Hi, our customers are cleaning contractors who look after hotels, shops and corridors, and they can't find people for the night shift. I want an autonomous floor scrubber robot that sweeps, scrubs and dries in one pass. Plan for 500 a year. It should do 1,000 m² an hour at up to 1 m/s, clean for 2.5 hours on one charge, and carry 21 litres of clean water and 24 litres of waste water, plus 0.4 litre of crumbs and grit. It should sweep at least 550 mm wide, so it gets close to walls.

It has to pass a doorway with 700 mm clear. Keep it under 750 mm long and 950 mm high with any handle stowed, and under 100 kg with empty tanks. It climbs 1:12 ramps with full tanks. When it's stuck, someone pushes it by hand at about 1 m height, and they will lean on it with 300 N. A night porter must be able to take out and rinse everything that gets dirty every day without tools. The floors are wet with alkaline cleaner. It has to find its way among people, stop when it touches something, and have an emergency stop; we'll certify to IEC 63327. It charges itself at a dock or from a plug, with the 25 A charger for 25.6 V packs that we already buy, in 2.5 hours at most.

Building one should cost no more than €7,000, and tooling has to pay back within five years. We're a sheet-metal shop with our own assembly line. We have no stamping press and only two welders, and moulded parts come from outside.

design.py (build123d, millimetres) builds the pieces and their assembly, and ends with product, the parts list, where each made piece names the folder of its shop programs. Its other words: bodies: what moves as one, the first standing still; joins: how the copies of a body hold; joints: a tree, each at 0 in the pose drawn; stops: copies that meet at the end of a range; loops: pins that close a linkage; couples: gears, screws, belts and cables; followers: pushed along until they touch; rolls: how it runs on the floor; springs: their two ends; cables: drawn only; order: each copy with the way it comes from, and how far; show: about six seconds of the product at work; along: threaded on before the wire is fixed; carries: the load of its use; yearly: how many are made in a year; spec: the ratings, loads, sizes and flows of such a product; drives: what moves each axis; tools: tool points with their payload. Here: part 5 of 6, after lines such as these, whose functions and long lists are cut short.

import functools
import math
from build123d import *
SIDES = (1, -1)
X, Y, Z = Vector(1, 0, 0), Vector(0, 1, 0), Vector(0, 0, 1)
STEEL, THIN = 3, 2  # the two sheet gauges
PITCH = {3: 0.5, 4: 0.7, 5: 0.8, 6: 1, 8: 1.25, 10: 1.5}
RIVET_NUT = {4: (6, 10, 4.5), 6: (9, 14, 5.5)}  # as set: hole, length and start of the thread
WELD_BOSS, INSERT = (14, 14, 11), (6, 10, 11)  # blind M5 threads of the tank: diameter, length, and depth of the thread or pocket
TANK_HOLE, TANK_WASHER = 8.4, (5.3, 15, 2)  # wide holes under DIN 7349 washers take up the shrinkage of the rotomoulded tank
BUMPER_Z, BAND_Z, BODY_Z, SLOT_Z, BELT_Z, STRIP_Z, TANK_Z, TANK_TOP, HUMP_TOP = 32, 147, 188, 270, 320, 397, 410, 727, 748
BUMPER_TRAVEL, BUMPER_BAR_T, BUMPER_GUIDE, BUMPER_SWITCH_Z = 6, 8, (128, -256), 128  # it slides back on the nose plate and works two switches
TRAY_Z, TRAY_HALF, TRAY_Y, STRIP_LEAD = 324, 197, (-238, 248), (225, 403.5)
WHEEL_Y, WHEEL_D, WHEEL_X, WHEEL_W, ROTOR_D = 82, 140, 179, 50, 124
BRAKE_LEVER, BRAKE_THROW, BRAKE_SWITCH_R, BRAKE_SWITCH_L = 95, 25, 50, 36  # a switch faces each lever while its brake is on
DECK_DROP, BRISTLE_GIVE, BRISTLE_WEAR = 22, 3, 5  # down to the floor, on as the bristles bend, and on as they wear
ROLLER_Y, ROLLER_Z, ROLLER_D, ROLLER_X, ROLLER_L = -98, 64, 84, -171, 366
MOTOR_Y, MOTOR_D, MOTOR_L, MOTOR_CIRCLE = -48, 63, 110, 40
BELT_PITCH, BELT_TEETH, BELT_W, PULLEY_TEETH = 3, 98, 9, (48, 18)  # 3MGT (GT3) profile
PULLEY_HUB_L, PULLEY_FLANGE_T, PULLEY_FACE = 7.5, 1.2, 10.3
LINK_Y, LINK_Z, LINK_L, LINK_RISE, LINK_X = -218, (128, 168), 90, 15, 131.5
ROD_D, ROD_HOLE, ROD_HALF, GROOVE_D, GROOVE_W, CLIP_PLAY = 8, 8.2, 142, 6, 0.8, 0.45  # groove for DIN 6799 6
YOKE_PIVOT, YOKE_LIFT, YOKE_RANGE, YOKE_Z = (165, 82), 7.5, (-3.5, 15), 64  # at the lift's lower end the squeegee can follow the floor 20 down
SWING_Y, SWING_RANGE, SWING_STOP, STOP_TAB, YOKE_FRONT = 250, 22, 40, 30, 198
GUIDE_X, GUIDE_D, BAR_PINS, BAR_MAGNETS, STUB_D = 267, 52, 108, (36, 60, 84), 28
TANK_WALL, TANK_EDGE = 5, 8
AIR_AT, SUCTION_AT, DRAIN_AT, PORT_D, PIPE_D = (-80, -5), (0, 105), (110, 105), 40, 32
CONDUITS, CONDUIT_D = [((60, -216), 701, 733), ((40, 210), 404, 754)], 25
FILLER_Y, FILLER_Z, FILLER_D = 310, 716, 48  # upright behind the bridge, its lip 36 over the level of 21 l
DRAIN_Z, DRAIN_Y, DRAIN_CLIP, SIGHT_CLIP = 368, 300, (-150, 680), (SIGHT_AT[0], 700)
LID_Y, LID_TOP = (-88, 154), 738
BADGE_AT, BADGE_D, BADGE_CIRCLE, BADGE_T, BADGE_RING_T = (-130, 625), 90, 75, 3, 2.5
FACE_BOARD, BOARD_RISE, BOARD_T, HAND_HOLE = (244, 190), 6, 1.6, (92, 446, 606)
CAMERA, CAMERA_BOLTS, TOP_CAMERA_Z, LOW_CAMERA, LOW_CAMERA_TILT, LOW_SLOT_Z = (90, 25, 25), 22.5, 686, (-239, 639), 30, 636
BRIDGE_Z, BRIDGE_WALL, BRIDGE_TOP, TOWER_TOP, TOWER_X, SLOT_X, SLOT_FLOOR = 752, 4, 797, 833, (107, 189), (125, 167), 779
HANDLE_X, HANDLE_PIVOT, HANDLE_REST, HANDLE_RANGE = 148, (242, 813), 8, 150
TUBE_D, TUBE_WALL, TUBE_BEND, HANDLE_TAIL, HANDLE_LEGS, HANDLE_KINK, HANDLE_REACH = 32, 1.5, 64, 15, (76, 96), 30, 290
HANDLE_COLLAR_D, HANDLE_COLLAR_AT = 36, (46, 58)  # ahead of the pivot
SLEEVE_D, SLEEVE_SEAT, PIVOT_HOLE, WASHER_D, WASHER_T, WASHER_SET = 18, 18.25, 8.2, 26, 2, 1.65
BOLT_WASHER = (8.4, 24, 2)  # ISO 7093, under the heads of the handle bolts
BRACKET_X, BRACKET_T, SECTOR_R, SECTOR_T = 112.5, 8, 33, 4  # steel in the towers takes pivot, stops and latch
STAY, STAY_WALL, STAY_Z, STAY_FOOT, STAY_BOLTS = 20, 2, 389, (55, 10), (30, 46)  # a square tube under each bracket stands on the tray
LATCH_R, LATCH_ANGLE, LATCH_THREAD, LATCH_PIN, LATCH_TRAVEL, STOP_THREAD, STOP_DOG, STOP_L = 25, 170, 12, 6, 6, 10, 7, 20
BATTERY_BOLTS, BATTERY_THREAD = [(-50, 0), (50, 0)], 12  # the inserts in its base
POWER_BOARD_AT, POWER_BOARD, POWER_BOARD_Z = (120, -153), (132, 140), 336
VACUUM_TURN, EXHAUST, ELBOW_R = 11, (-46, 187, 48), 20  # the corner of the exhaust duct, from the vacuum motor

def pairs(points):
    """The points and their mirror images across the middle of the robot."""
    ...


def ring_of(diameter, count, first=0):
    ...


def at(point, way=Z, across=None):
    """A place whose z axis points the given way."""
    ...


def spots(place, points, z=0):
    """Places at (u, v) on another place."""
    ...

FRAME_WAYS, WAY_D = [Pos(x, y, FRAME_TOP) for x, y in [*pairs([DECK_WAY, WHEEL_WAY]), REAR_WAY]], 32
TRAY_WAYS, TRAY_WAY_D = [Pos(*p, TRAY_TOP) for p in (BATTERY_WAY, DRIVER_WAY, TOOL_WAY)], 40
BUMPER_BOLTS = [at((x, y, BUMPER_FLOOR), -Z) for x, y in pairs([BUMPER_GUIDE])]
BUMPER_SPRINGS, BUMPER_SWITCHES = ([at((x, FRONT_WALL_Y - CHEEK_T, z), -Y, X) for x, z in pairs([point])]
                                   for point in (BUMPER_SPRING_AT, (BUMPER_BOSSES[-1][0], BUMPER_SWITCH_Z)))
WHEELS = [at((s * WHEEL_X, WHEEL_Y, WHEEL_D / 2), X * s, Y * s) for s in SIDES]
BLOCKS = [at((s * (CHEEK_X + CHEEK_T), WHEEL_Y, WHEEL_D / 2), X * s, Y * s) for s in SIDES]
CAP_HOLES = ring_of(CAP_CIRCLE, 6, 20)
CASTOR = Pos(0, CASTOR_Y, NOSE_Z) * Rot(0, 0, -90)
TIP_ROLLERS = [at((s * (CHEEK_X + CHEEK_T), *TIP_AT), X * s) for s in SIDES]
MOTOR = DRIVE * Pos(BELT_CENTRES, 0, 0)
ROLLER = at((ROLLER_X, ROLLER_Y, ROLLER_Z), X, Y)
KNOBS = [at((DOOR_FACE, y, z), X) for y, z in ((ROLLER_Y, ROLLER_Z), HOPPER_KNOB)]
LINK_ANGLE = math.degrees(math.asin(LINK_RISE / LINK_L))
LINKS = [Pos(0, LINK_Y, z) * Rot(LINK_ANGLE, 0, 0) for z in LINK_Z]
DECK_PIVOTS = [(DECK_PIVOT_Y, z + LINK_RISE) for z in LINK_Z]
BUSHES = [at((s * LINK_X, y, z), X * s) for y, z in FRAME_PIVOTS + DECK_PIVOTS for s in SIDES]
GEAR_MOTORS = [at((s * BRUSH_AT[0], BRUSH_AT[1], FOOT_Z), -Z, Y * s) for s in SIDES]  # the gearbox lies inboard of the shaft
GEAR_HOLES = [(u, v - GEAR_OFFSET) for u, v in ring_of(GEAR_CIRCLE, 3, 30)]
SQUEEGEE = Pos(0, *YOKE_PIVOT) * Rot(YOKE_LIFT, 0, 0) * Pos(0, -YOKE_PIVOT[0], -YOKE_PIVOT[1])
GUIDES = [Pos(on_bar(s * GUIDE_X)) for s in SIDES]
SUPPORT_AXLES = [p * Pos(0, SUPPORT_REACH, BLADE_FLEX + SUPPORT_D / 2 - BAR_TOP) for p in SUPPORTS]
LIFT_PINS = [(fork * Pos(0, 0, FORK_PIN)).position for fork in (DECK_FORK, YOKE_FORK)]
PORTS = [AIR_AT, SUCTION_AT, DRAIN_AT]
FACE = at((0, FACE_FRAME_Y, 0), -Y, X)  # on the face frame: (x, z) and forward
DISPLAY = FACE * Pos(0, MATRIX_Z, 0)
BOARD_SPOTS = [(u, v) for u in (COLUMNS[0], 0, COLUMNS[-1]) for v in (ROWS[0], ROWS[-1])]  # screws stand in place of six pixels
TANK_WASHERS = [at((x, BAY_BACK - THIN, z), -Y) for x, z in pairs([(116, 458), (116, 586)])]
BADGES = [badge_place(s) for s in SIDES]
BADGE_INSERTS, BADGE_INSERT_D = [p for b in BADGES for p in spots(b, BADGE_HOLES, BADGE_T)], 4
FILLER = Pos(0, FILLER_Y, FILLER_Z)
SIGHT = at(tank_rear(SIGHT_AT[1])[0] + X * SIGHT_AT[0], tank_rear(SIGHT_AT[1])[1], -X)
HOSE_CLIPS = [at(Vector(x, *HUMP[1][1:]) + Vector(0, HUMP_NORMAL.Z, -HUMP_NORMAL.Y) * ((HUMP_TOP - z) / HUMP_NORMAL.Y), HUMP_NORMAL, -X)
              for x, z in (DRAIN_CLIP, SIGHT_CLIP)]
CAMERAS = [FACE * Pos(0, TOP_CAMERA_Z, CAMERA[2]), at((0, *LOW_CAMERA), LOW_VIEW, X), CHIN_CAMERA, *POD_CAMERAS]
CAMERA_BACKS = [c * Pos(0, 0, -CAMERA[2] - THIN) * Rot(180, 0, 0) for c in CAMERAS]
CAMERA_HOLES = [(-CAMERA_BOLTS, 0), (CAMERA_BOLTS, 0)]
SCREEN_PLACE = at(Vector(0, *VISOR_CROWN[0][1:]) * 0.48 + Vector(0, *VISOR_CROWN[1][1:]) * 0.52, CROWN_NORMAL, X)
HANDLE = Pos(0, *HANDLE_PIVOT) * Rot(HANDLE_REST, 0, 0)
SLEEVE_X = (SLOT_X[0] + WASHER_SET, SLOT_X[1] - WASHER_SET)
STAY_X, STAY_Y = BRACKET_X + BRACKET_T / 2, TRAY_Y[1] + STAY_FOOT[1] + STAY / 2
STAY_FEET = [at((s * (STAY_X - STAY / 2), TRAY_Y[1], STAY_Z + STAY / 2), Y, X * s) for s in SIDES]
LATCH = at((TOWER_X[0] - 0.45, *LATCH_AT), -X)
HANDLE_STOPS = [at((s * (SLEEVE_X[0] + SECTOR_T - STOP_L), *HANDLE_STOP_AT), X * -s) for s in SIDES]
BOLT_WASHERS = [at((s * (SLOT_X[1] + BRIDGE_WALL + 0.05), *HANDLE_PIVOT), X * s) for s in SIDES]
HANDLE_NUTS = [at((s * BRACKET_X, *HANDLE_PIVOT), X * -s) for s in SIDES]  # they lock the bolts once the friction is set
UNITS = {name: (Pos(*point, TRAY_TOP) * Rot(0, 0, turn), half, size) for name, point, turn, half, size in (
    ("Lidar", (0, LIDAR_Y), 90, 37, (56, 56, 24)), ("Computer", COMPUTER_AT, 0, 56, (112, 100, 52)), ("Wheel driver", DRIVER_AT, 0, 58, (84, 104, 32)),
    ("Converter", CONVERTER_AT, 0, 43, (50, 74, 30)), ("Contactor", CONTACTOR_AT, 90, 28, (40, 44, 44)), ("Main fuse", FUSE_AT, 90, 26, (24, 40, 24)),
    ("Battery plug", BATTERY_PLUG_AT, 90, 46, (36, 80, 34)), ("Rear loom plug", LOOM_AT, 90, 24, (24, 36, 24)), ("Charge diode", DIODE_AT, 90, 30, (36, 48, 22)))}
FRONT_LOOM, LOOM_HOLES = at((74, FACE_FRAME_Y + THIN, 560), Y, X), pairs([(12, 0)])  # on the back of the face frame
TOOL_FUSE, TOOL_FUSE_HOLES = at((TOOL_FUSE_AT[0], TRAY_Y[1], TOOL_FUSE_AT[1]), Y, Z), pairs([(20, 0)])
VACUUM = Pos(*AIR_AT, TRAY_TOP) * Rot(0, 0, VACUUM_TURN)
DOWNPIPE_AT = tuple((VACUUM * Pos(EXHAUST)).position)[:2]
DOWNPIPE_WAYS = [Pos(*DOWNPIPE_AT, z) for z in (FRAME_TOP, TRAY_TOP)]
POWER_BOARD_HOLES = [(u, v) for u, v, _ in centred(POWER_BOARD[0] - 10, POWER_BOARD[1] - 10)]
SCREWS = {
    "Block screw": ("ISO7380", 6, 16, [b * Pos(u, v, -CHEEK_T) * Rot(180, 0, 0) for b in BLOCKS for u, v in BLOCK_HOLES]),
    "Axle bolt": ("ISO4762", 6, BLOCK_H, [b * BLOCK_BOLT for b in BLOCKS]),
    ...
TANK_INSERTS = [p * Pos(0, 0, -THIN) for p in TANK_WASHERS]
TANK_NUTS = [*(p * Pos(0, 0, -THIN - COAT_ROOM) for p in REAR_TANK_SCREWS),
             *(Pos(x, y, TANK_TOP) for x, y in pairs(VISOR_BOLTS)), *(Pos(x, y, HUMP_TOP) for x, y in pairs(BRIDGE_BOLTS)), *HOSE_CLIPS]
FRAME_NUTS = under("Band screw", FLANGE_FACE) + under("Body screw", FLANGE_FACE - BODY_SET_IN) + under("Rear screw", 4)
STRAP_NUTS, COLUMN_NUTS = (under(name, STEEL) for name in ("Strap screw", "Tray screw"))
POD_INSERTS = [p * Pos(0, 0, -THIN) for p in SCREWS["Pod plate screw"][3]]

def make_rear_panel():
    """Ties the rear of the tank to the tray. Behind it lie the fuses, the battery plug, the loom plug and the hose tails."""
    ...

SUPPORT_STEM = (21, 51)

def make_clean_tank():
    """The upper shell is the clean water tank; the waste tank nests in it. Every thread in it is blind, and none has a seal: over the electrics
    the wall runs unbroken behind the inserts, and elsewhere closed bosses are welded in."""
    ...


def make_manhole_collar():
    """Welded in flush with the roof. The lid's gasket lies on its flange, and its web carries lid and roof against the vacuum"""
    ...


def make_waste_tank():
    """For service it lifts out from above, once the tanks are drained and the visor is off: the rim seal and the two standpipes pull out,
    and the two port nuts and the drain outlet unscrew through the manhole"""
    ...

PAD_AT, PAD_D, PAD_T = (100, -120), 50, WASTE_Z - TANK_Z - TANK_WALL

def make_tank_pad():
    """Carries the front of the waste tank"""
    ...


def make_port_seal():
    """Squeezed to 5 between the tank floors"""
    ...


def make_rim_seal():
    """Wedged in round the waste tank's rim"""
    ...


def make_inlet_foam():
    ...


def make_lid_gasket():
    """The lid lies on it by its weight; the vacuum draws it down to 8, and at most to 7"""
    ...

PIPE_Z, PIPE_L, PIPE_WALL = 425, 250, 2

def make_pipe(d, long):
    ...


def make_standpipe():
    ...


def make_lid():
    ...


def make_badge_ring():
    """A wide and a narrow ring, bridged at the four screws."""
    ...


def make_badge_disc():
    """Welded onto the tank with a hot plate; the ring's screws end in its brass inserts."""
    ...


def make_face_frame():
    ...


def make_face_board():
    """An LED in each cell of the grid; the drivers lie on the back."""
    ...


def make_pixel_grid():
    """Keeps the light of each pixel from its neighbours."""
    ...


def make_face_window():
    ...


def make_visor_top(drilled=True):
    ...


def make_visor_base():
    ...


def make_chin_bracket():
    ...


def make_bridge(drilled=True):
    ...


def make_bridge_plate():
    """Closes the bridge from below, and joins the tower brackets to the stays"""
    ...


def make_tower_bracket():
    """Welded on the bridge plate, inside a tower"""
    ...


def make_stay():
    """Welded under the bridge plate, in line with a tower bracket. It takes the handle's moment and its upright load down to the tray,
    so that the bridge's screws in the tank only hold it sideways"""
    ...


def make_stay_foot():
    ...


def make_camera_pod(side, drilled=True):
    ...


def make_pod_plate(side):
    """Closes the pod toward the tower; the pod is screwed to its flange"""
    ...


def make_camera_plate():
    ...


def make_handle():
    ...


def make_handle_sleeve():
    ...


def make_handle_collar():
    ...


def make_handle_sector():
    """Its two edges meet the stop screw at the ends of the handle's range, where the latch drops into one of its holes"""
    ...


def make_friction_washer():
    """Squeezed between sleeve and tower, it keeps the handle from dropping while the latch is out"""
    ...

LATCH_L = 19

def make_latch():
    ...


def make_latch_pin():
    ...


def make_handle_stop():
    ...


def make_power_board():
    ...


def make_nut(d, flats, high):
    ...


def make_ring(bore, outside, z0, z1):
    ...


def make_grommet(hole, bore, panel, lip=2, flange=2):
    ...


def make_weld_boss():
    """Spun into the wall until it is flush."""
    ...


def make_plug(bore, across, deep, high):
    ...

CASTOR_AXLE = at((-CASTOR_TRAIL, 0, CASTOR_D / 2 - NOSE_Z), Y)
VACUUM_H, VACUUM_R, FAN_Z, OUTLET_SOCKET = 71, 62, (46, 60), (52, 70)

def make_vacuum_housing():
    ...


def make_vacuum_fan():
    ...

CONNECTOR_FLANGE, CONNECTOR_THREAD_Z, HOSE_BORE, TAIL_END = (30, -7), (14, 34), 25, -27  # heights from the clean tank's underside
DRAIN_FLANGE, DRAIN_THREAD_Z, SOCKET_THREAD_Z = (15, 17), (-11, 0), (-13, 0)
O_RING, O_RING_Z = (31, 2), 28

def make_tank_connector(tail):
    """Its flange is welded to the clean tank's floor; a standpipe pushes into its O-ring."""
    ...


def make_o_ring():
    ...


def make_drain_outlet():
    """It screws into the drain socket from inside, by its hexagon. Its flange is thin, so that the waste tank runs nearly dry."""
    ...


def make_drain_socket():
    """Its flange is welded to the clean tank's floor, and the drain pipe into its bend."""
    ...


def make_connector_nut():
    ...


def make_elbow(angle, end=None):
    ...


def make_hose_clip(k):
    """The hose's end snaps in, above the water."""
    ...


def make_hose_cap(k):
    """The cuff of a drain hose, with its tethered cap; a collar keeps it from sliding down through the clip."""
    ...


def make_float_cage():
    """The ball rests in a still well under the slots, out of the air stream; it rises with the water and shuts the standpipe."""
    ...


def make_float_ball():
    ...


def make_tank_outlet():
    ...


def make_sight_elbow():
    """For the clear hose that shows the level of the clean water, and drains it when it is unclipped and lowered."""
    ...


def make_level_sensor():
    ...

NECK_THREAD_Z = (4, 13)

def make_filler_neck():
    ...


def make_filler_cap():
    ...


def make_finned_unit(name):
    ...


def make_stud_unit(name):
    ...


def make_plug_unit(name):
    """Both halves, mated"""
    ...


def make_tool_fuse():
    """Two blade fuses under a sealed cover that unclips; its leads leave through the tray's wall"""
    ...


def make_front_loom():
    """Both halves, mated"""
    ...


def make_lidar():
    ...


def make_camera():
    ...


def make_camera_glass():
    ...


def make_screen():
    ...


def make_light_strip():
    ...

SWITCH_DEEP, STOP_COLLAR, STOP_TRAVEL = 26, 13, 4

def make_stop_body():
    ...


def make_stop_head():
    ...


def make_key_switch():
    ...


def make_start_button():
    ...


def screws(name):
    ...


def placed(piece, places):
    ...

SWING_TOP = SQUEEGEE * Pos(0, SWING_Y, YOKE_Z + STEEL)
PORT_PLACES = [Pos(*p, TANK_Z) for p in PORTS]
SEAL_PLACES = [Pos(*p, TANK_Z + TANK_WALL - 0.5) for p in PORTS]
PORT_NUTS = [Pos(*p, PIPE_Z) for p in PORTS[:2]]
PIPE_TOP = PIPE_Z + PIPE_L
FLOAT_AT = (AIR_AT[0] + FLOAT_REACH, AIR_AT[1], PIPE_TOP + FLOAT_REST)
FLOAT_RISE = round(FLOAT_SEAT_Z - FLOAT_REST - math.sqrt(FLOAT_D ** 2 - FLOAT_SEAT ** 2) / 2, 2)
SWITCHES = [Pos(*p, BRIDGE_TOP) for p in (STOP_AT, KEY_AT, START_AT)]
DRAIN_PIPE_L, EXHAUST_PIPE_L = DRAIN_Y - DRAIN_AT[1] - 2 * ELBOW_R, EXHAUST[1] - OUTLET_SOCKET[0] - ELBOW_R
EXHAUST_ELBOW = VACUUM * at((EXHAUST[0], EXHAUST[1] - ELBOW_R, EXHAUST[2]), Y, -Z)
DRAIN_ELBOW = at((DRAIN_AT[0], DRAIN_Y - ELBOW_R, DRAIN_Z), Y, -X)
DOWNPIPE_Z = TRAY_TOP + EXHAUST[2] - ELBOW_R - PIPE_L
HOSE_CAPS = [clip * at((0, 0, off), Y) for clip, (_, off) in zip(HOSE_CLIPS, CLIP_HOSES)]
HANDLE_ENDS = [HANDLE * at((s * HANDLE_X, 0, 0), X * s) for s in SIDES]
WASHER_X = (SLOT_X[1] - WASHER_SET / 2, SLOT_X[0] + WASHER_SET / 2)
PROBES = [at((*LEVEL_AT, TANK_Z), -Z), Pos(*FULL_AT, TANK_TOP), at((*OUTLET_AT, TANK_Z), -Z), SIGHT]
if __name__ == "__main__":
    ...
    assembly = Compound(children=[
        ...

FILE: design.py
        *placed(make_grommet(TRAY_WAY_D, TRAY_WAY_D - 5, STEEL, 1.5, 1.5), TRAY_WAYS),  # Tray grommet
        *placed(make_grommet(TRAY_WAY_D, PIPE_D, STEEL, 1.5, 1.5), DOWNPIPE_WAYS),  # Pipe grommet
        UNITS["Lidar"][0] * make_lidar(),  # Lidar-1
        UNITS["Computer"][0] * make_finned_unit("Computer"),  # Computer-1
        UNITS["Wheel driver"][0] * make_finned_unit("Wheel driver"),  # Wheel driver-1
        UNITS["Converter"][0] * make_finned_unit("Converter"),  # Converter-1
        UNITS["Contactor"][0] * make_stud_unit("Contactor"),  # Contactor-1
        UNITS["Main fuse"][0] * make_stud_unit("Main fuse"),  # Main fuse-1
        TOOL_FUSE * make_tool_fuse(),  # Tool fuse-1
        UNITS["Battery plug"][0] * make_plug_unit("Battery plug"),  # Battery plug-1
        UNITS["Rear loom plug"][0] * make_plug_unit("Rear loom plug"),  # Rear loom plug-1
        UNITS["Charge diode"][0] * make_finned_unit("Charge diode"),  # Charge diode-1
        *placed(make_ring(3, 4.2, 0, POWER_BOARD_Z - TRAY_Z), spots(Pos(*POWER_BOARD_AT, TRAY_Z), POWER_BOARD_HOLES)),  # Power board standoff
        Pos(*POWER_BOARD_AT, POWER_BOARD_Z) * make_power_board(),  # Power board-1
        VACUUM * make_vacuum_housing(),  # Vacuum motor-1
        VACUUM * make_vacuum_fan(),  # Vacuum fan-1
        VACUUM * Pos(0, 0, VACUUM_H) * make_inlet_foam(),  # Inlet foam-1
        Pos() * make_light_strip(),  # Light strip-1
        Pos() * make_clean_tank(),  # Clean tank-1
        Pos() * make_waste_tank(),  # Waste tank-1
        Pos() * make_manhole_collar(),  # Manhole collar-1
        Pos() * make_rim_seal(),  # Rim seal-1
        *placed(make_tank_pad(), [Pos(x, y, TANK_Z + TANK_WALL) for x, y in pairs([PAD_AT])]),  # Tank pad
        Pos() * make_rear_panel(),  # Rear panel-1
        *placed(make_weld_boss(), TANK_NUTS),  # Tank nut
        *placed(make_ring(5, INSERT[0], -INSERT[1], 0), TANK_INSERTS),  # Tank insert
        *placed(make_ring(*TANK_WASHER[:2], 0, TANK_WASHER[2]), TANK_WASHERS),  # Tank washer
        Pos(*CONDUITS[0][0], CONDUITS[0][1]) * make_pipe(CONDUIT_D, CONDUITS[0][2] - CONDUITS[0][1]),  # Front conduit-1
        Pos(*CONDUITS[1][0], CONDUITS[1][1]) * make_pipe(CONDUIT_D, CONDUITS[1][2] - CONDUITS[1][1]),  # Rear conduit-1
        PORT_PLACES[0] * make_tank_connector(False),  # Air connector-1
        PORT_PLACES[1] * make_tank_connector(True),  # Hose connector-1
        PORT_PLACES[2] * make_drain_outlet(),  # Drain outlet-1
        PORT_PLACES[2] * make_drain_socket(),  # Drain socket-1
        *placed(make_o_ring(), [p * Pos(0, 0, O_RING_Z) for p in PORT_PLACES[:2]]),  # Standpipe seal
        *placed(make_port_seal(), SEAL_PLACES),  # Port seal
        *placed(make_connector_nut(), PORT_NUTS),  # Connector nut
        *placed(make_standpipe(), [*(Pos(*p, PIPE_Z) for p in PORTS[:2]), Pos(*DOWNPIPE_AT, DOWNPIPE_Z)]),  # Standpipe
        VACUUM * at((EXHAUST[0], OUTLET_SOCKET[0], EXHAUST[2]), Y) * make_pipe(PIPE_D, EXHAUST_PIPE_L),  # Exhaust pipe-1
        at((DRAIN_AT[0], DRAIN_AT[1] + ELBOW_R, DRAIN_Z), Y) * make_pipe(PIPE_D, DRAIN_PIPE_L),  # Drain pipe-1
        EXHAUST_ELBOW * make_elbow(90, "socket"),  # Elbow-1
        DRAIN_ELBOW * make_elbow(90, "tail"),  # Drain elbow-1
        HOSE_CLIPS[0] * make_hose_clip(0),  # Drain hose clip-1
        HOSE_CLIPS[1] * make_hose_clip(1),  # Sight hose clip-1
        HOSE_CAPS[0] * make_hose_cap(0),  # Drain hose cap-1
        HOSE_CAPS[1] * make_hose_cap(1),  # Sight hose cap-1
        Pos(*AIR_AT, PIPE_TOP) * make_float_cage(),  # Float cage-1

        Pos(FLOAT_AT) * make_float_ball(),  # Float ball-1
        Pos(*SUCTION_AT, PIPE_TOP) * make_elbow(120),  # Suction elbow-1
        *placed(make_grommet(16.3, 11.6, TANK_WALL, 0.45), PROBES),  # Tank grommet
        PROBES[2] * make_tank_outlet(),  # Tank outlet-1
        SIGHT * make_sight_elbow(),  # Sight elbow-1
        *placed(make_level_sensor(), PROBES[:2]),  # Level sensor
        FILLER * make_filler_neck(),  # Filler neck-1
        FILLER * make_filler_cap(),  # Filler cap-1
        Pos(0, 0, TANK_TOP) * make_lid_gasket(),  # Lid gasket-1
        Pos() * make_lid(),  # Lid-1
        *placed(make_badge_disc(), BADGES),  # Badge disc
        *placed(make_ring(3, BADGE_INSERT_D, -BADGE_T, 0), BADGE_INSERTS),  # Badge insert
        *placed(make_badge_ring(), BADGES),  # Badge ring
        Pos() * make_face_frame(),  # Face frame-1
        FRONT_LOOM * make_front_loom(),  # Front loom plug-1
        *placed(make_ring(3, 4.2, 0, BOARD_RISE + THIN), spots(DISPLAY, BOARD_SPOTS, -THIN)),  # Face standoff
        DISPLAY * Pos(0, 0, BOARD_RISE) * make_face_board(),  # Face board-1
        DISPLAY * Pos(0, 0, BOARD_RISE + BOARD_T) * make_pixel_grid(),  # Pixel grid-1
        FACE * make_face_window(),  # Face window-1
        *placed(make_camera(), CAMERAS),  # Camera
        *placed(make_camera_glass(), CAMERAS),  # Camera glass
        Pos() * make_visor_base(),  # Visor base-1
        Pos() * make_visor_top(),  # Visor top-1
        Pos() * make_chin_bracket(),  # Chin bracket-1
        SCREEN_PLACE * make_screen(),  # Touch screen-1
        Pos() * make_bridge_plate(),  # Bridge plate-1
        *placed(make_tower_bracket(), [Pos(x, 0, 0) for x in (BRACKET_X, -BRACKET_X - BRACKET_T)]),  # Tower bracket
        *placed(make_stay(), [Pos(s * STAY_X, STAY_Y, STAY_Z) for s in SIDES]),  # Stay
        *placed(make_stay_foot(), STAY_FEET),  # Stay foot
        Pos() * make_bridge(),  # Bridge-1
        SWITCHES[0] * make_stop_body(),  # Stop button-1
        SWITCHES[0] * make_stop_head(),  # Stop button head-1
        SWITCHES[1] * make_key_switch(),  # Key switch-1
        SWITCHES[2] * make_start_button(),  # Start button-1
        *placed(make_nut(22, 26, 4), [p * Pos(0, 0, -BRIDGE_WALL - 4) for p in SWITCHES]),  # Panel nut
        *placed(make_ring(4, 5, -4, 0), POD_INSERTS),  # Pod insert
        Pos() * make_pod_plate(1),  # Left pod plate-1
        Pos() * make_pod_plate(-1),  # Right pod plate-1
        Pos() * make_camera_pod(1),  # Left camera pod-1
        Pos() * make_camera_pod(-1),  # Right camera pod-1
        *placed(make_camera_plate(), CAMERA_BACKS[3:]),  # Camera plate
        HANDLE * make_handle(),  # Handle-1
        *placed(make_handle_collar(), [HANDLE * at((s * HANDLE_X, -HANDLE_COLLAR_AT[0], 0), -Y) for s in SIDES]),  # Handle collar
        *placed(make_handle_sleeve(), HANDLE_ENDS),  # Handle sleeve
        *placed(make_handle_sector(), [at((x, *HANDLE_PIVOT), X, Y) for x in (SLEEVE_X[0], -SLEEVE_X[0] - SECTOR_T)]),  # Handle sector
        *placed(make_plug(TUBE_D - 2 * TUBE_WALL + 0.4, TUBE_D, 5.5, 3), [HANDLE * at((s * HANDLE_X, HANDLE_TAIL, 0), Y) for s in SIDES]),  # Handle plug
        *placed(make_friction_washer(), [at((s * (x - WASHER_T / 2), *HANDLE_PIVOT), X * s) for s in SIDES for x in WASHER_X]),  # Friction washer
        *placed(make_ring(*BOLT_WASHER[:2], 0, BOLT_WASHER[2]), BOLT_WASHERS),  # Handle washer
        *placed(make_nut(8, 13, 4), HANDLE_NUTS),  # Handle nut
        *placed(make_handle_stop(), HANDLE_STOPS),  # Handle stop
        LATCH * make_latch(),  # Latch-1
        LATCH * make_latch_pin(),  # Latch pin-1
        *screws("Block screw"),  # Block screw
        *screws("Axle bolt"),  # Axle bolt
        *screws("Axle set screw"),  # Axle set screw
        *screws("Brake switch screw"),  # Brake switch screw
        *screws("Battery floor screw"),  # Battery floor screw
        *screws("Battery screw"),  # Battery screw
        *screws("Wheel cap screw"),  # Wheel cap screw
        *screws("Castor screw"),  # Castor screw
        *screws("Actuator screw"),  # Actuator screw
        *screws("Water screw"),  # Water screw
        *screws("Rear screw"),  # Rear screw
        *screws("Strap screw"),  # Strap screw
        *screws("Housing screw"),  # Housing screw
        *screws("Motor screw"),  # Motor screw
        *screws("Guard screw"),  # Guard screw
        *screws("Roller knob screw"),  # Roller knob screw
        *screws("Hopper knob screw"),  # Hopper knob screw
        *screws("Gear motor screw"),  # Gear motor screw
        *screws("Brush set screw"),  # Brush set screw
        *screws("Arm screw"),  # Arm screw
        *screws("Blade screw"),  # Blade screw
        *screws("Support screw"),  # Support screw
        *screws("Bumper screw"),  # Bumper screw
        *screws("Switch screw"),  # Switch screw
        *screws("Band screw"),  # Band screw
        *screws("Body screw"),  # Body screw
        *screws("Whisker screw"),  # Whisker screw
        *screws("Belt screw"),  # Belt screw
        *screws("Cap screw"),  # Cap screw
        *screws("Cap side screw"),  # Cap side screw
        *screws("Tray screw"),  # Tray screw
        *screws("Unit screw"),  # Unit screw
        *screws("Tool fuse screw"),  # Tool fuse screw
        *screws("Power board screw"),  # Power board screw
        *screws("Face frame screw"),  # Face frame screw
        *screws("Loom screw"),  # Loom screw
        *screws("Camera screw"),  # Camera screw
        *screws("Camera mount screw"),  # Camera mount screw
        *screws("Tank screw"),  # Tank screw
        *screws("Rear plate screw"),  # Rear plate screw
        *screws("Face board screw"),  # Face board screw
        *screws("Window screw"),  # Window screw
        *screws("Badge screw"),  # Badge screw
        *screws("Visor screw"),  # Visor screw
        *screws("Bridge screw"),  # Bridge screw
        *screws("Stay screw"),  # Stay screw
        *screws("Pod plate screw"),  # Pod plate screw
        *screws("Pod screw"),  # Pod screw
        *screws("Handle bolt"),  # Handle bolt
    ])


# ---------------------------------------------------------------- product

GREY, DARK, BLACK, BLUE, CYAN = "#3b3d40 plastic", "#2b2c2e plastic", "#141415 plastic", "#1d9bd7 plastic", "#8df3f7 plastic"
COAT, STAINLESS, ALUMINIUM = "#252628 paint", "stainless steel 304", "aluminium 6061-T6"


def n(name, *numbers):
    return [f"{name}-{k}" for k in numbers or (1,)]


def made(name, material, finish, folder=None, **more):
    return {name: {"folder": folder or name.lower().replace(" ", "_"), "material": material, "finish": finish, **more}}


def unit(bought, *parts):
    """A bought unit and its parts: name, material, finish, grams and threads."""
    return {p[0]: {"bought": bought, "material": p[1], "finish": p[2], "grams": p[3], **({"threads": p[4]} if len(p) > 4 else {})} for p in parts}


def tapped(d, points, z0, z1, male=False, pitch=None):
    return [{"male": male, "d": d, "pitch": pitch or PITCH[d], "from": [u, v, z0], "to": [u, v, z1]} for u, v in points]


def across(d, start, end):
    return [{"male": False, "d": d, "pitch": PITCH[d], "from": list(start), "to": list(end)}]


MIDDLE = [(0, 0)]
SWITCH_THREAD = tapped(22, MIDDLE, -13, -0.5, True, 1.5)
SHOULDER_THREAD = tapped(6, MIDDLE, -2.6, -11, True)
CONNECTOR_THREAD, DRAIN_THREAD = (tapped(PORT_D, MIDDLE, *zone, True, 1.5) for zone in (CONNECTOR_THREAD_Z, DRAIN_THREAD_Z))
NUT_THREAD = {d: tapped(d, MIDDLE, -start, -end) for d, (_, end, start) in RIVET_NUT.items()}
PIECES = {}
for entry in (
    *[made(name, STAINLESS, COAT) for name in ("Frame plate", "Cheek", "Nose plate", "Front wall", "Tub front", "Tub", "Column wall",
        "Column back", "Column top", "Deck hood", "Drive plate", "Deck bracket", "Spray bar",
                                                "Deck fork", "Squeegee fork", "Deck link", "Brush arm", "Roller door", "Hopper door", "Yoke",
                                                "Rear panel", "Bridge plate", "Tower bracket", "Left pod plate", "Right pod plate",
                                                "Rear blade strap", "Front blade strap", "Tray", "Tank stool", "Suction stub", "Support plate",
                                                "Battery floor", "Deck ramp", "Deflector", "Stay", "Stay foot")],
    *[made(name, "stainless steel 430", COAT) for name in ("Door plate", "Carrier")],
    *[made(name, STAINLESS, "stainless steel") for name in ("Battery strap", "Chin bracket", "Camera plate", "Pivot rod", "Roller shaft", "Idler stub", "Bar pin",
                                                          "Centring spring", "Bumper bar", "Bumper spring")],
    made("Slot post", STAINLESS, COAT), *[made(name, STAINLESS, "#3b3d40 paint") for name in ("Handle", "Handle collar", "Handle sleeve", "Handle sector")],
    *[made(name, ALUMINIUM, COAT) for name in ("Axle block", "Squeegee bar")],
    *[made(name, ALUMINIUM, "aluminium") for name in ("Bearing housing", "Idler hub")],
    *[made(name, "acetal (POM)", BLACK) for name in ("Thrust disc", "Guide roller")],
    made("Anti-tip roller", "acetal (POM)", BLACK, "tip_roller"),
    *[made(name, "ABS", GREY) for name in ("Lower body", "Bumper", "Waist cover", "Visor top", "Visor base", "Lid", "Left lower cap", "Right lower cap",
                                           "Left upper cap", "Right upper cap")],
    *[made(name, "PC-ABS", DARK) for name in ("Bridge", "Left camera pod", "Right camera pod")],
    *[made(name, "ABS", BLACK) for name in ("Wheel cap", "Belt guard")], made("Badge disc", "HDPE", BLACK),
    made("Sensor band", "PC", "#1a1917 plastic"), made("Face window", "PC", "#70757a clear"), made("Pixel grid", "ABS", BLACK),
    made("Face frame", STAINLESS, "#0a0a0b paint"), made("Badge ring", "ABS", "chrome"),
    made("Hopper", "PP", DARK), made("Knob", "acetal (POM)", BLUE),
    *[made(name, "HDPE", GREY) for name in ("Clean tank", "Waste tank", "Front conduit", "Rear conduit", "Tank pad", "Manhole collar", "Drain pipe")],
    *[made(name, "PVC", "grey plastic") for name in ("Standpipe", "Exhaust pipe")],
    *[made(name, "rubber NR", "#1c1fa8 plastic") for name in ("Rear blade", "Front blade")],
    *[made(name, "rubber EPDM", "black rubber") for name in ("Port seal", "Friction washer", "End pad")],
    *[made(name, "foam", "black rubber") for name in ("Inlet foam", "Lid gasket", "Battery pad")],
    made("Face board", "FR4", BLACK), made("Power board", "FR4", "green plastic"),
    unit("hub motor 5.5 inch, brushless, 24 V 150 W, 5 N m (10 peak), sealed, with 4096-count encoder and holding brake with hand release, axle with flat and cross hole",
         ("Wheel stator", "steel", "steel", 1500), ("Brake lever", "steel", "black steel", 35),
         ("Wheel rotor", "aluminium", COAT, 800, tapped(3, CAP_HOLES, WHEEL_W, WHEEL_W - 7.5)), ("Wheel magnet ring", "steel", "zinc steel", 250),
         ("Wheel bearing", "steel", "steel", 39), ("Tyre", "polyurethane", "#1c1c1d plastic", 200)),
    unit("swivel castor, stainless, top plate 77 x 67, 75 x 25 polyurethane, 75 kg", ("Castor plate", "stainless steel", "steel", 153),
         ("Castor fork", "stainless steel", "steel", 194), ("Castor wheel", "rubber", "grey", 87)),
    unit("flange-mounted lead screw actuator 24 V 15 W, 300 N, 12 mm/s, stroke 50, self-locking, with adjustable end switches and a rod that gives 10 against a spring in push",
         ("Actuator", "aluminium", "aluminium", 480), ("Actuator rod", "stainless steel", "steel", 110)),
    unit("DC motor 63 mm, 24 V 150 W, 2400 rpm, 0.6 N m, shaft with flat",
         ("Roller motor", "steel", COAT, 950, tapped(4, ring_of(MOTOR_CIRCLE, 4, 45), -STEEL, -STEEL - 9)), ("Roller motor armature", "steel", "steel", 600)),
    unit(f"timing pulley 3MGT (GT3), {PULLEY_TEETH[0]} teeth, 9 mm belt, bore 10, no flanges",
         ("Large pulley", "aluminium 6061", "aluminium", 60, across(5, (5, 0, PULLEY_HUB_L / 2), (14, 0, PULLEY_HUB_L / 2)))),
    unit(f"timing pulley 3MGT (GT3), {PULLEY_TEETH[1]} teeth, 9 mm belt, bore 8",
         ("Small pulley", "aluminium 6061", "aluminium", 9, across(3, (4, 0, PULLEY_HUB_L / 2), (7, 0, PULLEY_HUB_L / 2)))),
    {"Belt": {"bought": f"timing belt 3MGT (GT3), round-tooth 3 mm, 9 wide, endless, {BELT_TEETH * BELT_PITCH} long, {BELT_TEETH} teeth", "material": "rubber",
              "finish": "black rubber", "grams": 6, "flexible": True}},
    unit("crimp ring terminal M5 for 1.5 mm wire rope, stainless", ("Whisker terminal", "stainless steel", "steel", 1.5)),
    unit("cylindrical scrub brush 84 x 366, nylon on polypropylene", ("Roller core", "PP", DARK, 450),
         ("Roller bristles", "nylon bristle", "#2a2a2c plastic", 250)),
    unit("gear motor 37 mm, 24 V, 100 rpm, 0.35 N m", ("Brush motor", "steel", "zinc steel", 158, tapped(3, GEAR_HOLES, 0, -4)),
         ("Brush motor shaft", "steel", "steel", 7)),
    unit("hexagon driver for snap-on side brush, 20 across flats, bore 6",
         ("Side brush driver", "aluminium 6061", "aluminium", 16, across(4, (0, 3, 13), (0, 13, 13)))),
    unit("side brush 156 mm, 20 tufts, snap-on hub for hexagon driver 20", ("Side brush hub", "PA6", BLUE, 12),
         ("Side brush bristles", "nylon bristle", "#0d0d0d plastic", 18)),
    unit("rotary shaft seal 15 x 26 x 7, type A, nbr", ("Shaft seal", "rubber NBR", "black rubber", 4)),
    unit("push-on edge trim with lip, EPDM on a steel core, for 2 mm sheet, 370 long", ("Sweep lip", "rubber EPDM", "black rubber", 25)),
    unit("flanged plain bush 8 x 10 x 5.5, flange 15, plastic", ("Bush", "acetal", "grey plastic", 0.4)),
    unit("shoulder screw 8 x 10, M6, as ISO 7379, stainless", *[(name, "stainless steel", "steel", 11, SHOULDER_THREAD) for name in ("Swing bolt", "Bumper bolt")]),
    unit("shoulder screw 8 x 20, M6, as ISO 7379, stainless", ("Anti-tip bolt", "stainless steel", "steel", 15, SHOULDER_THREAD)),
    unit("shoulder screw 8 x 40, M6, as ISO 7379, stainless", ("Guide bolt", "stainless steel", "steel", 23, SHOULDER_THREAD)),
    unit("fixed castor 30 x 13, stem M8 x 30, stainless, 20 kg", ("Support fork", "stainless steel", COAT, 24, tapped(8, MIDDLE, *SUPPORT_STEM, True)),
         ("Support wheel", "polyurethane", BLACK, 10)),
    unit("spin-weld boss 14 x 14, HDPE, closed, with blind brass thread M5", ("Tank nut", "HDPE", GREY, 4, tapped(5, MIDDLE, 0, -WELD_BOSS[2]))),
    unit("blind rivet nut M4, countersunk, stainless, sheet 0.5 to 3", ("Cover nut", "stainless steel", "steel", 1.1, NUT_THREAD[4])),
    unit("blind rivet nut M6, countersunk, stainless, sheet 2 to 4.5",
         *[(name, "stainless steel", "steel", 3.4, NUT_THREAD[6]) for name in ("Frame nut", "Column nut")]),
    unit("wedge gasket strip, EPDM, 4 high, joined to a ring", ("Rim seal", "rubber EPDM", GREY, 20)),
    unit("slotted spring pin 6 x 36, ISO 8752, stainless", ("Lift pin", "stainless steel", "steel", 5)),
    {name: {"bought": size, "material": rubber, "finish": "black rubber", "grams": 2, "flexible": True} for name, size, rubber in (
        ("Pipe grommet", "low-lip pipe bush 40 x 32, 3 mm wall", "rubber"), ("Hose grommet", "low-lip hose bush 20 x 15, 3 mm wall", "rubber"),
        ("Frame grommet", "low-lip hose bush 32 x 27, 3 mm wall", "rubber"), ("Tray grommet", "low-lip hose bush 40 x 35, 3 mm wall", "rubber"),
        ("Wall grommet", "cable bush 16 x 12, 5 mm wall", "rubber"),
        ("Tank grommet", "top-hat tank grommet 16 x 12, 5 mm wall", "rubber EPDM"))},
    unit("tube end plug for 8 x 1", ("Spray bar plug", "rubber EPDM", BLACK, 0.3)),
    unit("tube end plug for 32 x 1.5", ("Handle plug", "rubber EPDM", BLACK, 5)),
    unit("large washer 8.4 x 24 x 2, ISO 7093, A2", ("Handle washer", "stainless steel", "steel", 6)),
    unit("thick washer 5.3 x 15 x 2, DIN 7349, A2", ("Tank washer", "stainless steel", "steel", 2.4)),
    unit("index plunger M12 x 1.5, pin 6, travel 6, spring 8 to 18 N, no rest position, stainless",
         ("Latch", "stainless steel", "steel", 16, tapped(LATCH_THREAD, MIDDLE, -1, -LATCH_L, True, 1.5)), ("Latch pin", "stainless steel", BLACK, 12)),
    unit("set screw with dog point M10 x 20, ISO 4028, 45H, zinc flake",
         ("Handle stop", "steel", "black steel", 9, tapped(STOP_THREAD, MIDDLE, 0, 6.25 - STOP_L, True))),
    unit("bypass vacuum motor, brushless with speed input, 24 V 250 W, 10 kPa, tangential outlet", ("Vacuum motor", "PA6-GF30", BLACK, 900),
         ("Vacuum fan", "aluminium", "aluminium", 300)),
    unit("diaphragm pump 24 V 10 W, 0.4 l/min", ("Water pump", "PP", BLACK, 260)),
    unit("bowl filter with shut-off cock, mesh 0.3 mm, 6 mm hose tails", ("Water filter", "PP", "white plastic", 60)),
    unit("solenoid valve 24 V 5 W, normally closed, 6 mm hose tails", ("Water valve", "acetal", BLACK, 110)),
    unit("push-in connector, 8 mm tube to 6 mm hose tail", ("Spray connector", "acetal", "grey plastic", 4)),
    unit("flush tank outlet M40 x 1.5, with 30 mm hexagon socket", ("Drain outlet", "PVC", "grey plastic", 26, DRAIN_THREAD)),
    unit("weld-on tank bend, M40 x 1.5 inside, 32 mm socket", ("Drain socket", "HDPE", BLACK, 44, tapped(PORT_D, MIDDLE, *SOCKET_THREAD_Z, False, 1.5))),
    unit("pipe bend 32 mm, 90 degrees", ("Elbow", "PVC", "grey plastic", 28)),
    unit("socket-weld pipe bend 32 mm, 90 degrees, with hose tail", ("Drain elbow", "HDPE", BLACK, 26)),
    unit("snap clip for a 36 mm hose cuff", ("Drain hose clip", "PA6", BLACK, 9)), unit("snap clip for a 16 mm hose cuff", ("Sight hose clip", "PA6", BLACK, 4)),
    unit("drain hose cuff 30 mm with tethered cap", ("Drain hose cap", "rubber EPDM", BLACK, 30)),
    unit("sight hose cuff 10 mm with vented cap", ("Sight hose cap", "rubber EPDM", BLACK, 7)),
    unit("push-in tank elbow, 10 mm hose tail", ("Sight elbow", "PP", BLACK, 5)),
    unit("weld-in tank connector M40 x 1.5, 32 mm push-fit socket", ("Air connector", "HDPE", BLACK, 36, CONNECTOR_THREAD)),
    unit("weld-in tank connector M40 x 1.5, 32 mm push-fit socket, hose tail", ("Hose connector", "HDPE", BLACK, 39, CONNECTOR_THREAD)),
    unit("back nut M40 x 1.5", ("Connector nut", "PVC", "grey plastic", 14, tapped(PORT_D, MIDDLE, 0, 10, False, 1.5))),
    unit("ball float shut-off for 32 mm pipe, with still well and mesh sleeve", ("Float cage", "PVC", "white plastic", 130), ("Float ball", "PP", "white plastic", 22)),
    unit("pipe bend 32 mm, 120 degrees", ("Suction elbow", "PVC", "grey plastic", 35)),
    unit("push-in tank outlet, 6 mm hose tail", ("Tank outlet", "PP", "white plastic", 4)),
    unit("push-in level probe 100 mm, 5 V", ("Level sensor", "PP", BLACK, 18)),
    unit("weld-in filler neck 48 x 3", ("Filler neck", "HDPE", GREY, 10, tapped(FILLER_D, MIDDLE, *NECK_THREAD_Z, True, 3))),
    unit("vented screw cap 48 x 3", ("Filler cap", "HDPE", BLUE, 16, tapped(FILLER_D, MIDDLE, 3, NECK_THREAD_Z[1] + 1, False, 3))),
    unit("LiFePO4 battery 25.6 V 50 Ah with protection board, fuse, thermistor, on-off input, carrying strap and two steel inserts M6",
         ("Battery", "ABS", BLACK, 13000, tapped(6, BATTERY_BOLTS, 0, BATTERY_THREAD))),
    unit("charging contact block, two poles, nickel-plated, 30 A", ("Dock block", "PA6", BLACK, 40), ("Dock contact", "copper", "nickel", 7)),
    unit("charger socket, two poles, 30 A, with cap", ("Charger socket", "PA6", BLACK, 45)),
    unit("ideal diode module, two inputs, 60 V 40 A", ("Charge diode", "aluminium", "aluminium", 70)),
    unit("battery plug and socket, two poles 120 A and two signal pins, keyed", ("Battery plug", "PC", "#c0281e plastic", 150)),
    unit("loom plug and socket, keyed, 12 poles and 2 USB, with flange", ("Rear loom plug", "PA6", BLACK, 40)),
    unit("loom plug and socket, keyed, 6 poles and 3 USB, screwed from behind", ("Front loom plug", "PA6", BLACK, 40, tapped(3, LOOM_HOLES, 0, 6))),
    unit("2D lidar 25 m, 5 V 2 W", ("Lidar", "PC", BLACK, 190)),
    unit("navigation computer 12 V 25 W, fanless, with radio and inertial sensor", ("Computer", "aluminium", COAT, 900)),
    unit("dual servo driver for hub motors, 24 V, 2 x 15 A, with brake outputs", ("Wheel driver", "aluminium", "aluminium", 430)),
    unit("DC converter 24 V to 12 V 5 A and 5 V 3 A", ("Converter", "aluminium", "aluminium", 240)),
    unit("DC contactor 24 V coil 3 W, 100 A", ("Contactor", "PA6", BLACK, 190)),
    unit("fuse block with cover and fuses of 60 A, 30 A and 10 A", ("Main fuse", "PA6", BLACK, 50)),
    unit("sealed fuse holder, one feed, with blade fuses of 15 A and 20 A", ("Tool fuse", "PA6", BLACK, 35)),
    unit("sealed reed switch for steel targets, 1 NO, closed within 3 mm, 0.5 A, flange for two M3", ("Brake switch", "PA6", BLACK, 10)),
    unit("depth camera 90 x 25 x 25, USB-C socket in the back, 5 V 2 W", ("Camera", "aluminium", "#55565e paint", 68, tapped(3, CAMERA_HOLES, -CAMERA[2], 4.5 - CAMERA[2])),
         ("Camera glass", "glass", "#202126 plastic", 4)),
    unit("waterproof ultrasonic sensor, two heads, 5 V 0.1 W", ("Sonar", "ABS", DARK, 22)),
    unit("touch screen 5 inch, 5 V 2 W", ("Touch screen", "glass", BLACK, 110)),
    unit("LED strip in silicone, 24 V 8 W, cyan", ("Light strip", "silicone", CYAN, 120)),
    unit("emergency stop button, 22 mm hole, 38 mm head, twist release, 2 NC, short body with solder tabs",
         ("Stop button", "PA6", "#f2d21b plastic", 22, SWITCH_THREAD), ("Stop button head", "PA6", "#e01820 plastic", 9)),
    unit("key switch, 22 mm hole, 2 NO, short body with solder tabs", ("Key switch", "PA6", BLACK, 30, SWITCH_THREAD)),
    unit("push button, 22 mm hole, 1 NO, short body with solder tabs", ("Start button", "PA6", BLUE, 18, SWITCH_THREAD)),
    unit("panel nut M22 x 1.5", ("Panel nut", "PA6", BLACK, 2, tapped(22, MIDDLE, 0, 4, False, 1.5))),
    unit("sealed plunger switch, 1 NC with positive opening after 1 mm, travel 6.5, flange for two M3",
         ("Bumper switch", "PA6", BLACK, 9), ("Switch plunger", "acetal", "grey plastic", 1)),
    {name: {"bought": size, "material": "hardened stainless steel"} for name, size in (  # the kind that clinches in stainless sheet
        ("Clinch nut", "CLINCH M4"), ("Power board standoff", "STANDOFF M3x12"), ("Face standoff", "STANDOFF M3x8"))},
    {name: {"bought": size} for name, size in (  # pins, clips, nuts and the sealed bearings in stainless steel
        ("Drive pin", "ISO2338 6x24"), ("Door dowel", "ISO2338 6x8"), ("Support nut", "ISO4035 M8"), ("Clip", "DIN6799 6"),
        ("Bearing inner ring", "BEARING 6001"), ("Bearing outer ring", "BEARING 6001"), ("Large pulley screw", "ISO4026 M5x10"),
        ("Small pulley screw", "ISO4026 M3x4"), ("Hopper nut", "ISO7040 M5"), ("Whisker nut", "ISO7040 M5"),
        ("Swing nut", "ISO7040 M6"), ("Handle nut", "ISO4035 M8"), ("Anti-tip nut", "ISO4032 M6"), ("Bumper washer", "ISO7089 M8"), ("Spring guide", "ISO2338 6x24"),
        ("Door magnet", "MAGNET 10x3"), ("Bar magnet", "MAGNET 20x5"),
        ("Pod insert", "INSERT M4x4"), ("Tank insert", f"INSERT M5x{INSERT[1]}"),
        ("Badge insert", f"INSERT M3x{BADGE_T}"), ("Standpipe seal", "ORING {}x{}".format(*O_RING)))},
    {name: {"bought": f"{standard} {'' if standard == 'TAPPING' else 'M'}{d}x{length} A2", "finish": "black steel"}
     for name, (standard, d, length, _) in SCREWS.items()},
):
    PIECES.update(entry)
PIECES["Sweep lip"]["flexible"] = True
for name in ("Cover nut", "Frame nut", "Column nut"):
    PIECES[name]["set"] = True


def each(name, *numbers):
    """The copies of a screw, or those with the given numbers."""
    return n(name, *(numbers or range(1, len(SCREWS[name][3]) + 1)))


def span(name, first, last):
    return n(name, *range(first, last + 1))


def joined(how, to, *lists):
    return [[name, to, how] for names in lists for name in names]


def hinge(name, on, place, way, moves=None, **more):
    return {"name": name, "type": "hinge", "on": on, "moves": moves or name, "at": list(place), "axis": list(way), **more}


def slide(name, on, place, way, travel, **more):
    return {"name": name, "type": "slide", "on": on, "moves": name, "at": list(place), "axis": list(way), "range": travel, **more}


def put(names, way=None, travel=None):
    names = [names] if isinstance(names, str) else names
    return {"put": names} if way is None else {"put": names, "from": [round(v, 6) for v in Vector(way).normalized()], "travel": travel}


def along(names, *moves):
    return {"put": [names] if isinstance(names, str) else names, "path": [list(Vector(m)) for m in moves]}


def each_own_way(name, places, travel, numbers=None, sign=1):
    """One step for all copies that come along the same z axis."""
    ways = {}
    for k in numbers or range(1, len(places) + 1):
        ways.setdefault(tuple(round(v * sign, 5) + 0 for v in places[k - 1].z_axis.direction), []).append(f"{name}-{k}")
    return [put(names, way, travel) for way, names in ways.items()]


def drive_in(name, *numbers, travel=None):
    return each_own_way(name, SCREWS[name][3], travel or SCREWS[name][2] + 4, numbers)


def group(name, *steps):
    return {"group": name, "steps": [s for step in steps for s in (step if isinstance(step, list) else [step])]}


def pivot(k):
    """A rod goes in from the left and takes its two clips."""
    return [put(f"Pivot rod-{k}", X, 2 * ROD_HALF + 100), put(n("Clip", 2 * k - 1, 2 * k), -Y, 14)]


def wheel(k):
    return [f"{name}-{k}" for name in ("Wheel rotor", "Wheel magnet ring", "Tyre")] + n("Wheel bearing", 2 * k - 1, 2 * k)


def camera(k):
    return [f"Camera-{k}", f"Camera glass-{k}"]


def side_brush(k):
    return [f"Side brush hub-{k}", f"Side brush bristles-{k}"]


HANDS = ((1, "Left", 1), (2, "Right", -1))
LINK_BUSHES = {1: (1, 2, 7, 8), 2: (3, 4, 9, 10)}
ROLLER_DOOR_MAGNETS, HOPPER_DOOR_MAGNETS = span("Door magnet", 1, 4), n("Door magnet", 5, 6)
BAR_MAGNET_COPIES = span("Bar magnet", 1, 2 * len(BAR_MAGNETS))
TILT = SQUEEGEE.z_axis.direction
BODIES = {
    "chassis": n("Frame plate"),
    **{f"{hand.lower()} wheel": wheel(k) + n("Wheel cap", k) + span("Wheel cap screw", 6 * k - 5, 6 * k) for k, hand, _ in HANDS},
    "castor": n("Castor fork"), "castor wheel": n("Castor wheel"),
    **{f"{hand.lower()} brake": n("Brake lever", k) for k, hand, _ in HANDS},
    **{f"{hand.lower()} anti-tip": n("Anti-tip roller", k) for k, hand, _ in HANDS},
    "deck lift": ["Actuator rod-1", "Lift pin-1"], "squeegee lift": ["Actuator rod-2", "Lift pin-2"],
    "lower link": n("Deck link", 1) + n("Bush", *LINK_BUSHES[1]), "upper link": n("Deck link", 2) + n("Bush", *LINK_BUSHES[2]),
    "deck": ["Deck hood-1", "Drive plate-1", "Door plate-1", "Deck fork-1", "Deck ramp-1", "Deflector-1", "Sweep lip-1", *span("Clinch nut", 1, 4), "Spray bar-1", "Spray connector-1",
             "Spray bar plug-1", "Bearing housing-1", "Shaft seal-1", "Roller motor-1", "Belt-1", "Belt guard-1", "Idler stub-1",
             "Roller door-1", "Knob-1", "Bearing inner ring-3", *n("Bearing outer ring", 1, 2), *n("Deck bracket", 1, 2), *n("Pivot rod", 4, 5),
             *span("Clip", 7, 10), *ROLLER_DOOR_MAGNETS, *n("Door dowel", 1, 2),
             *n("Brush arm", 1, 2), *n("Brush motor", 1, 2),
             *[c for name in ("Housing screw", "Motor screw", "Guard screw", "Roller knob screw", "Gear motor screw", "Arm screw") for c in each(name)]],
    "roller": ["Roller shaft-1", "Drive pin-1", "Large pulley-1", "Large pulley screw-1", "Roller core-1", "Roller bristles-1", "Idler hub-1",
               "Bearing outer ring-3", *n("Bearing inner ring", 1, 2)],
    "roller motor": ["Roller motor armature-1", "Small pulley-1", "Small pulley screw-1"],
    "hopper": ["Hopper-1", "Hopper door-1", "Knob-2", "Hopper knob screw-1", "Hopper nut-1", *HOPPER_DOOR_MAGNETS],
    **{f"{hand.lower()} brush": side_brush(k) + n("Side brush driver", k) + n("Brush motor shaft", k) + n("Brush set screw", k) for k, hand, _ in HANDS},
    "squeegee arm": ["Yoke-1", "Squeegee fork-1", *n("Bush", 5, 6, 11), *n("Centring spring", 1, 2)],
    "squeegee": ["Carrier-1", "Thrust disc-1", "Swing bolt-1", "Swing nut-1", "Squeegee bar-1", "Rear blade-1", "Front blade-1", "Rear blade strap-1",
                 "Front blade strap-1", "Suction stub-1",
                 *n("Bar pin", 1, 2), *BAR_MAGNET_COPIES, *n("End pad", 1, 2), *n("Guide bolt", 1, 2), *each("Blade screw"), *each("Support screw"),
                 *n("Support plate", 1, 2), *n("Support fork", 1, 2), *n("Support nut", 1, 2)],
    **{f"{hand.lower()} support": n("Support wheel", k) for k, hand, _ in HANDS},
    **{f"{hand.lower()} guide": n("Guide roller", k) for k, hand, _ in HANDS},
    "vacuum fan": n("Vacuum fan"), "lid": ["Lid-1", "Lid gasket-1"], "filler cap": n("Filler cap"), "float": n("Float ball"), "stop button": n("Stop button head"),
    "handle": ["Handle-1", *n("Handle collar", 1, 2), *n("Handle sleeve", 1, 2), *n("Handle sector", 1, 2), *n("Handle plug", 1, 2)], "latch": n("Latch pin"),
    "bumper": ["Bumper-1", "Bumper bar-1", *n("Bumper bolt", 1, 2), *n("Bumper washer", 1, 2), *each("Bumper screw")],
    **{f"{hand.lower()} bumper switch": n("Switch plunger", k) for k, hand, _ in HANDS},
}
JOINS = [
    *joined("weld", "Frame plate-1", n("Cheek", 1, 2), n("Column wall"), n("Column back")), *joined("weld", "Column wall-1", n("Column back"), n("Column top")),
    *[join for k in (1, 2) for join in joined("weld", f"Cheek-{k}", n("Nose plate"), n("Front wall"), n("Tub front"), n("Tub"))],
    *joined("weld", "Tray-1", span("Tank stool", 1, 3)),
    *joined("weld", "Deck hood-1", ["Drive plate-1", "Door plate-1", "Deck fork-1", "Spray bar-1"], n("Deck bracket", 1, 2)),
    *[join for plate in ("Drive plate-1", "Door plate-1") for join in joined("weld", plate, ["Deck ramp-1", "Deflector-1"])],
    ["Squeegee fork-1", "Yoke-1", "weld"], *joined("weld", "Handle-1", n("Handle sleeve", 1, 2), n("Handle collar", 1, 2)),
    *[[f"Handle sector-{k}", f"Handle sleeve-{k}", "weld"] for k in (1, 2)], *joined("weld", "Bridge plate-1", n("Tower bracket", 1, 2), n("Stay", 1, 2)),
    *[[f"Stay foot-{k}", f"Stay-{k}", "weld"] for k in (1, 2)],
    *joined("weld", "Clean tank-1", ["Front conduit-1", "Rear conduit-1", "Filler neck-1", "Air connector-1", "Hose connector-1", "Drain socket-1"],
            span("Tank nut", 1, len(TANK_NUTS))),
    *joined("weld", "Drain pipe-1", ["Drain socket-1", "Drain elbow-1"]), *joined("press", "Rim seal-1", ["Clean tank-1", "Waste tank-1"]),
    *joined("crimp", "Frame plate-1", span("Cover nut", 1, 10), n("Frame nut", 1, 2)), *joined("crimp", "Tray-1", n("Cover nut", 11, 12), span("Frame nut", 3, 6)),
    *joined("crimp", "Column top-1", span("Column nut", 1, 5)),
    *joined("press", "Deck hood-1", span("Clinch nut", 1, 4)), *joined("press", "Face frame-1", span("Clinch nut", 5, 8)),
    *[join for k, hand, _ in HANDS for join in joined("press", f"{hand} pod plate-1", n("Clinch nut", 7 + 2 * k, 8 + 2 * k))],
    ["Battery pad-1", "Battery strap-1", "glue"], ["Sweep lip-1", "Deck ramp-1", "clamp"],
    *[[f"Side brush hub-{k}", f"Side brush driver-{k}", "press"] for k in (1, 2)],  # snapped on by hand: its pocket grips the hexagon
    ["Spray connector-1", "Spray bar-1", "press"],  # pushed on: its toothed collet grips the tube
    *[join for k in (1, 2) for join in joined("press", f"Deck link-{k}", n("Bush", *LINK_BUSHES[k]))], *joined("press", "Yoke-1", n("Bush", 5, 6, 11)),
    *[[f"Lift pin-{k}", f"Actuator rod-{k}", "press"] for k in (1, 2)], ["Spray bar plug-1", "Spray bar-1", "press"],
    *joined("press", "Bearing housing-1", n("Shaft seal"), n("Bearing outer ring", 1, 2)),
    *joined("press", "Roller shaft-1", n("Drive pin"), n("Bearing inner ring", 1, 2)),
    ["Bearing inner ring-3", "Idler stub-1", "press"], ["Bearing outer ring-3", "Idler hub-1", "press"],
    *joined("press", "Roller door-1", n("Door dowel", 1, 2)), *joined("press", "Front wall-1", n("Spring guide", 1, 2)),
    *joined("glue", "Roller door-1", ROLLER_DOOR_MAGNETS), *joined("glue", "Hopper door-1", HOPPER_DOOR_MAGNETS),
    *joined("magnet", "Door plate-1", ROLLER_DOOR_MAGNETS),
    *joined("press", "Squeegee bar-1", n("Bar pin", 1, 2)), *joined("glue", "Squeegee bar-1", BAR_MAGNET_COPIES, n("End pad", 1, 2), n("Suction stub")),
    *joined("magnet", "Carrier-1", BAR_MAGNET_COPIES),
    *joined("glue", "Elbow-1", ["Exhaust pipe-1", "Standpipe-3"]), ["Exhaust pipe-1", "Vacuum motor-1", "glue"],
    *[[f"{name} hose cap-1", f"{name} hose clip-1", "clamp"] for name in ("Drain", "Sight")],
    *joined("glue", "Sensor band-1", span("Sonar", 1, 3)), *joined("glue", "Lower body-1", n("Sonar", 4, 5)), ["Sonar-6", "Visor top-1", "glue"],
    ["Touch screen-1", "Visor top-1", "glue"],
    *joined("press", "Tray-1", span("Power board standoff", 1, 4)), *joined("press", "Face frame-1", span("Face standoff", 1, len(BOARD_SPOTS))),
    *joined("press", "Bridge-1", span("Pod insert", 1, 6)),
    *[join for k in (1, 2) for join in joined("press", f"Badge disc-{k}", span("Badge insert", 4 * k - 3, 4 * k))],
    ["Light strip-1", "Tray-1", "glue"], ["Inlet foam-1", "Vacuum motor-1", "glue"], ["Lid gasket-1", "Lid-1", "glue"],
    *joined("weld", "Clean tank-1", n("Badge disc", 1, 2)), *joined("press", "Clean tank-1", n("Tank grommet", 1, 3, 4), span("Tank insert", 1, len(TANK_INSERTS))),
    *joined("press", "Dock block-1", n("Dock contact", 1, 2)), ["Tank grommet-2", "Waste tank-1", "press"],
    *[[name, f"Tank grommet-{k}", "press"] for k, name in enumerate(("Level sensor-1", "Level sensor-2", "Tank outlet-1", "Sight elbow-1"), 1)],
    *joined("weld", "Waste tank-1", n("Tank pad", 1, 2), n("Manhole collar")),
    *[join for k, name in enumerate(("Air", "Hose"), 1) for join in joined("press", f"Standpipe seal-{k}", [f"Standpipe-{k}", f"{name} connector-1"])],
    ["Float cage-1", "Standpipe-1", "glue"], ["Suction elbow-1", "Standpipe-2", "glue"],
    *joined("press", "Handle-1", n("Handle plug", 1, 2)),
]


def pin_drop(angle):
    """How far the squeegee's lift pin goes down to lower the yoke by an angle."""
    arm = LIFT_PINS[1] - Vector(LIFT_PINS[1].X, *YOKE_PIVOT)
    return round(arm.Z - arm.rotate(Axis.X, -angle).Z, 1)


DECK_TRAVEL = DECK_DROP + BRISTLE_GIVE + BRISTLE_WEAR
LINK_RANGE = [0, round(LINK_ANGLE + math.degrees(math.asin((DECK_TRAVEL - LINK_RISE) / LINK_L)) + 0.5, 1)]

JOINTS = [
    *[hinge(f"{hand.lower()} wheel", "chassis", WHEELS[k - 1].position, X) for k, hand, _ in HANDS],
    hinge("castor", "chassis", CASTOR.position, Z), hinge("castor wheel", "castor", (CASTOR * CASTOR_AXLE).position, X),
    *[hinge(f"{hand.lower()} brake", "chassis", WHEELS[k - 1].position, -X, range=[0, BRAKE_THROW], holds_by=[f"Brake lever-{k}", f"Wheel stator-{k}"])
      for k, hand, _ in HANDS],
    *[hinge(f"{hand.lower()} anti-tip", "chassis", TIP_ROLLERS[k - 1].position, X) for k, hand, _ in HANDS],
    slide("deck lift", "chassis", LIFT_PINS[0], -Z, [0, DECK_TRAVEL]), slide("squeegee lift", "chassis", LIFT_PINS[1], -Z, [pin_drop(a) for a in YOKE_RANGE]),
    *[hinge(name, "chassis", link.position, -X, range=LINK_RANGE) for name, link in zip(("lower link", "upper link"), LINKS)],
    hinge("deck", "lower link", (0, *DECK_PIVOTS[0]), X, range=LINK_RANGE),
    hinge("roller", "deck", ROLLER.position, X), hinge("roller motor", "deck", MOTOR.position, X),
    slide("hopper", "deck", KNOBS[1].position, X, [0, ROLLER_L + 20], comes_out=True),
    *[hinge(f"{hand.lower()} brush", "deck", GEAR_MOTORS[k - 1].position, -Z * s) for k, hand, s in HANDS],
    hinge("squeegee arm", "chassis", (0, *YOKE_PIVOT), -X, range=[YOKE_RANGE[0] - 0.3, YOKE_RANGE[1] + 0.6]),
    hinge("squeegee", "squeegee arm", SWING_TOP.position, TILT, range=[-SWING_RANGE, SWING_RANGE]),
    *[hinge(f"{hand.lower()} guide", "squeegee", (SQUEEGEE * GUIDES[k - 1]).position, TILT) for k, hand, _ in HANDS],
    *[hinge(f"{hand.lower()} support", "squeegee", SUPPORT_AXLES[k - 1].position, X) for k, hand, _ in HANDS],
    hinge("vacuum fan", "chassis", VACUUM.position, Z),
    slide("bumper", "chassis", BUMPER_BOLTS[0].position, Y, [0, BUMPER_TRAVEL]),
    *[slide(f"{hand.lower()} bumper switch", "chassis", BUMPER_SWITCHES[k - 1].position, Y, [0, BUMPER_TRAVEL + 0.5]) for k, hand, _ in HANDS],
    slide("latch", "chassis", LATCH.position, -X, [0, LATCH_TRAVEL], holds_by=["Latch pin-1", "Latch-1"]),
    hinge("handle", "chassis", HANDLE.position, -X, range=[0, HANDLE_RANGE], holds_by=["Latch pin-1", "Handle sector-1"], after={"latch": LATCH_TRAVEL}),
    slide("lid", "chassis", (0, sum(LID_Y) / 2, LID_TOP), Z, [0, 40], lifts_off=True, comes_out=True, after={"latch": LATCH_TRAVEL, "handle": HANDLE_RANGE}),
    slide("float", "chassis", FLOAT_AT, Z, [0, FLOAT_RISE], holds_by="load"),
    {**hinge("filler cap", "chassis", FILLER.position, Z, range=[0, 1440], comes_out=True), "type": "screw", "pitch": 3},
    slide("stop button", "chassis", SWITCHES[0].position, -Z, [0, STOP_TRAVEL], holds_by=["Stop button head-1", "Stop button-1"]),
]
ORDER = [
    put("Frame plate-1"), put(n("Cheek", 1, 2), -Z, 250), put("Nose plate-1", -Z, 80), along("Front wall-1", -Y * 70),
    put("Tub front-1", -Z, 200), put("Tub-1", -Z, 260), put("Column wall-1", Z, 30), put("Column back-1", Z, 70), put("Column top-1", Z, 20),
    put([*span("Frame grommet", 1, len(FRAME_WAYS)), "Pipe grommet-1"], -Z, 10), put("Wall grommet-1", -Y, 12),
    *each_own_way("Cover nut", FRAME_NUTS, 12), *each_own_way("Frame nut", STRAP_NUTS, 16), *each_own_way("Column nut", COLUMN_NUTS, 16),
    *each_own_way("Axle block", BLOCKS, 90), *drive_in("Block screw"),
    put(["Castor plate-1", "Castor fork-1", "Castor wheel-1"], -Z, 110),
    *[along(f"Castor screw-{k}", -Z * 12.5, X * math.copysign(30, p.position.X), -Z * 100) for k, p in enumerate(SCREWS["Castor screw"][3], 1)],
    *[step for k in (2, 1) for step in (group(f"link {k}", put(f"Deck link-{k}"), each_own_way("Bush", BUSHES, 10, LINK_BUSHES[k])),
                                        along(f"@link {k}", Y * 68, -Z * 220), *pivot(k))],
    *[put([f"Actuator-{k}", f"Actuator rod-{k}"], -Z, 280) for k in (1, 2)], *drive_in("Actuator screw"),
    put(["Water filter-1", "Water valve-1", "Water pump-1"], -Z, 260), *drive_in("Water screw"),
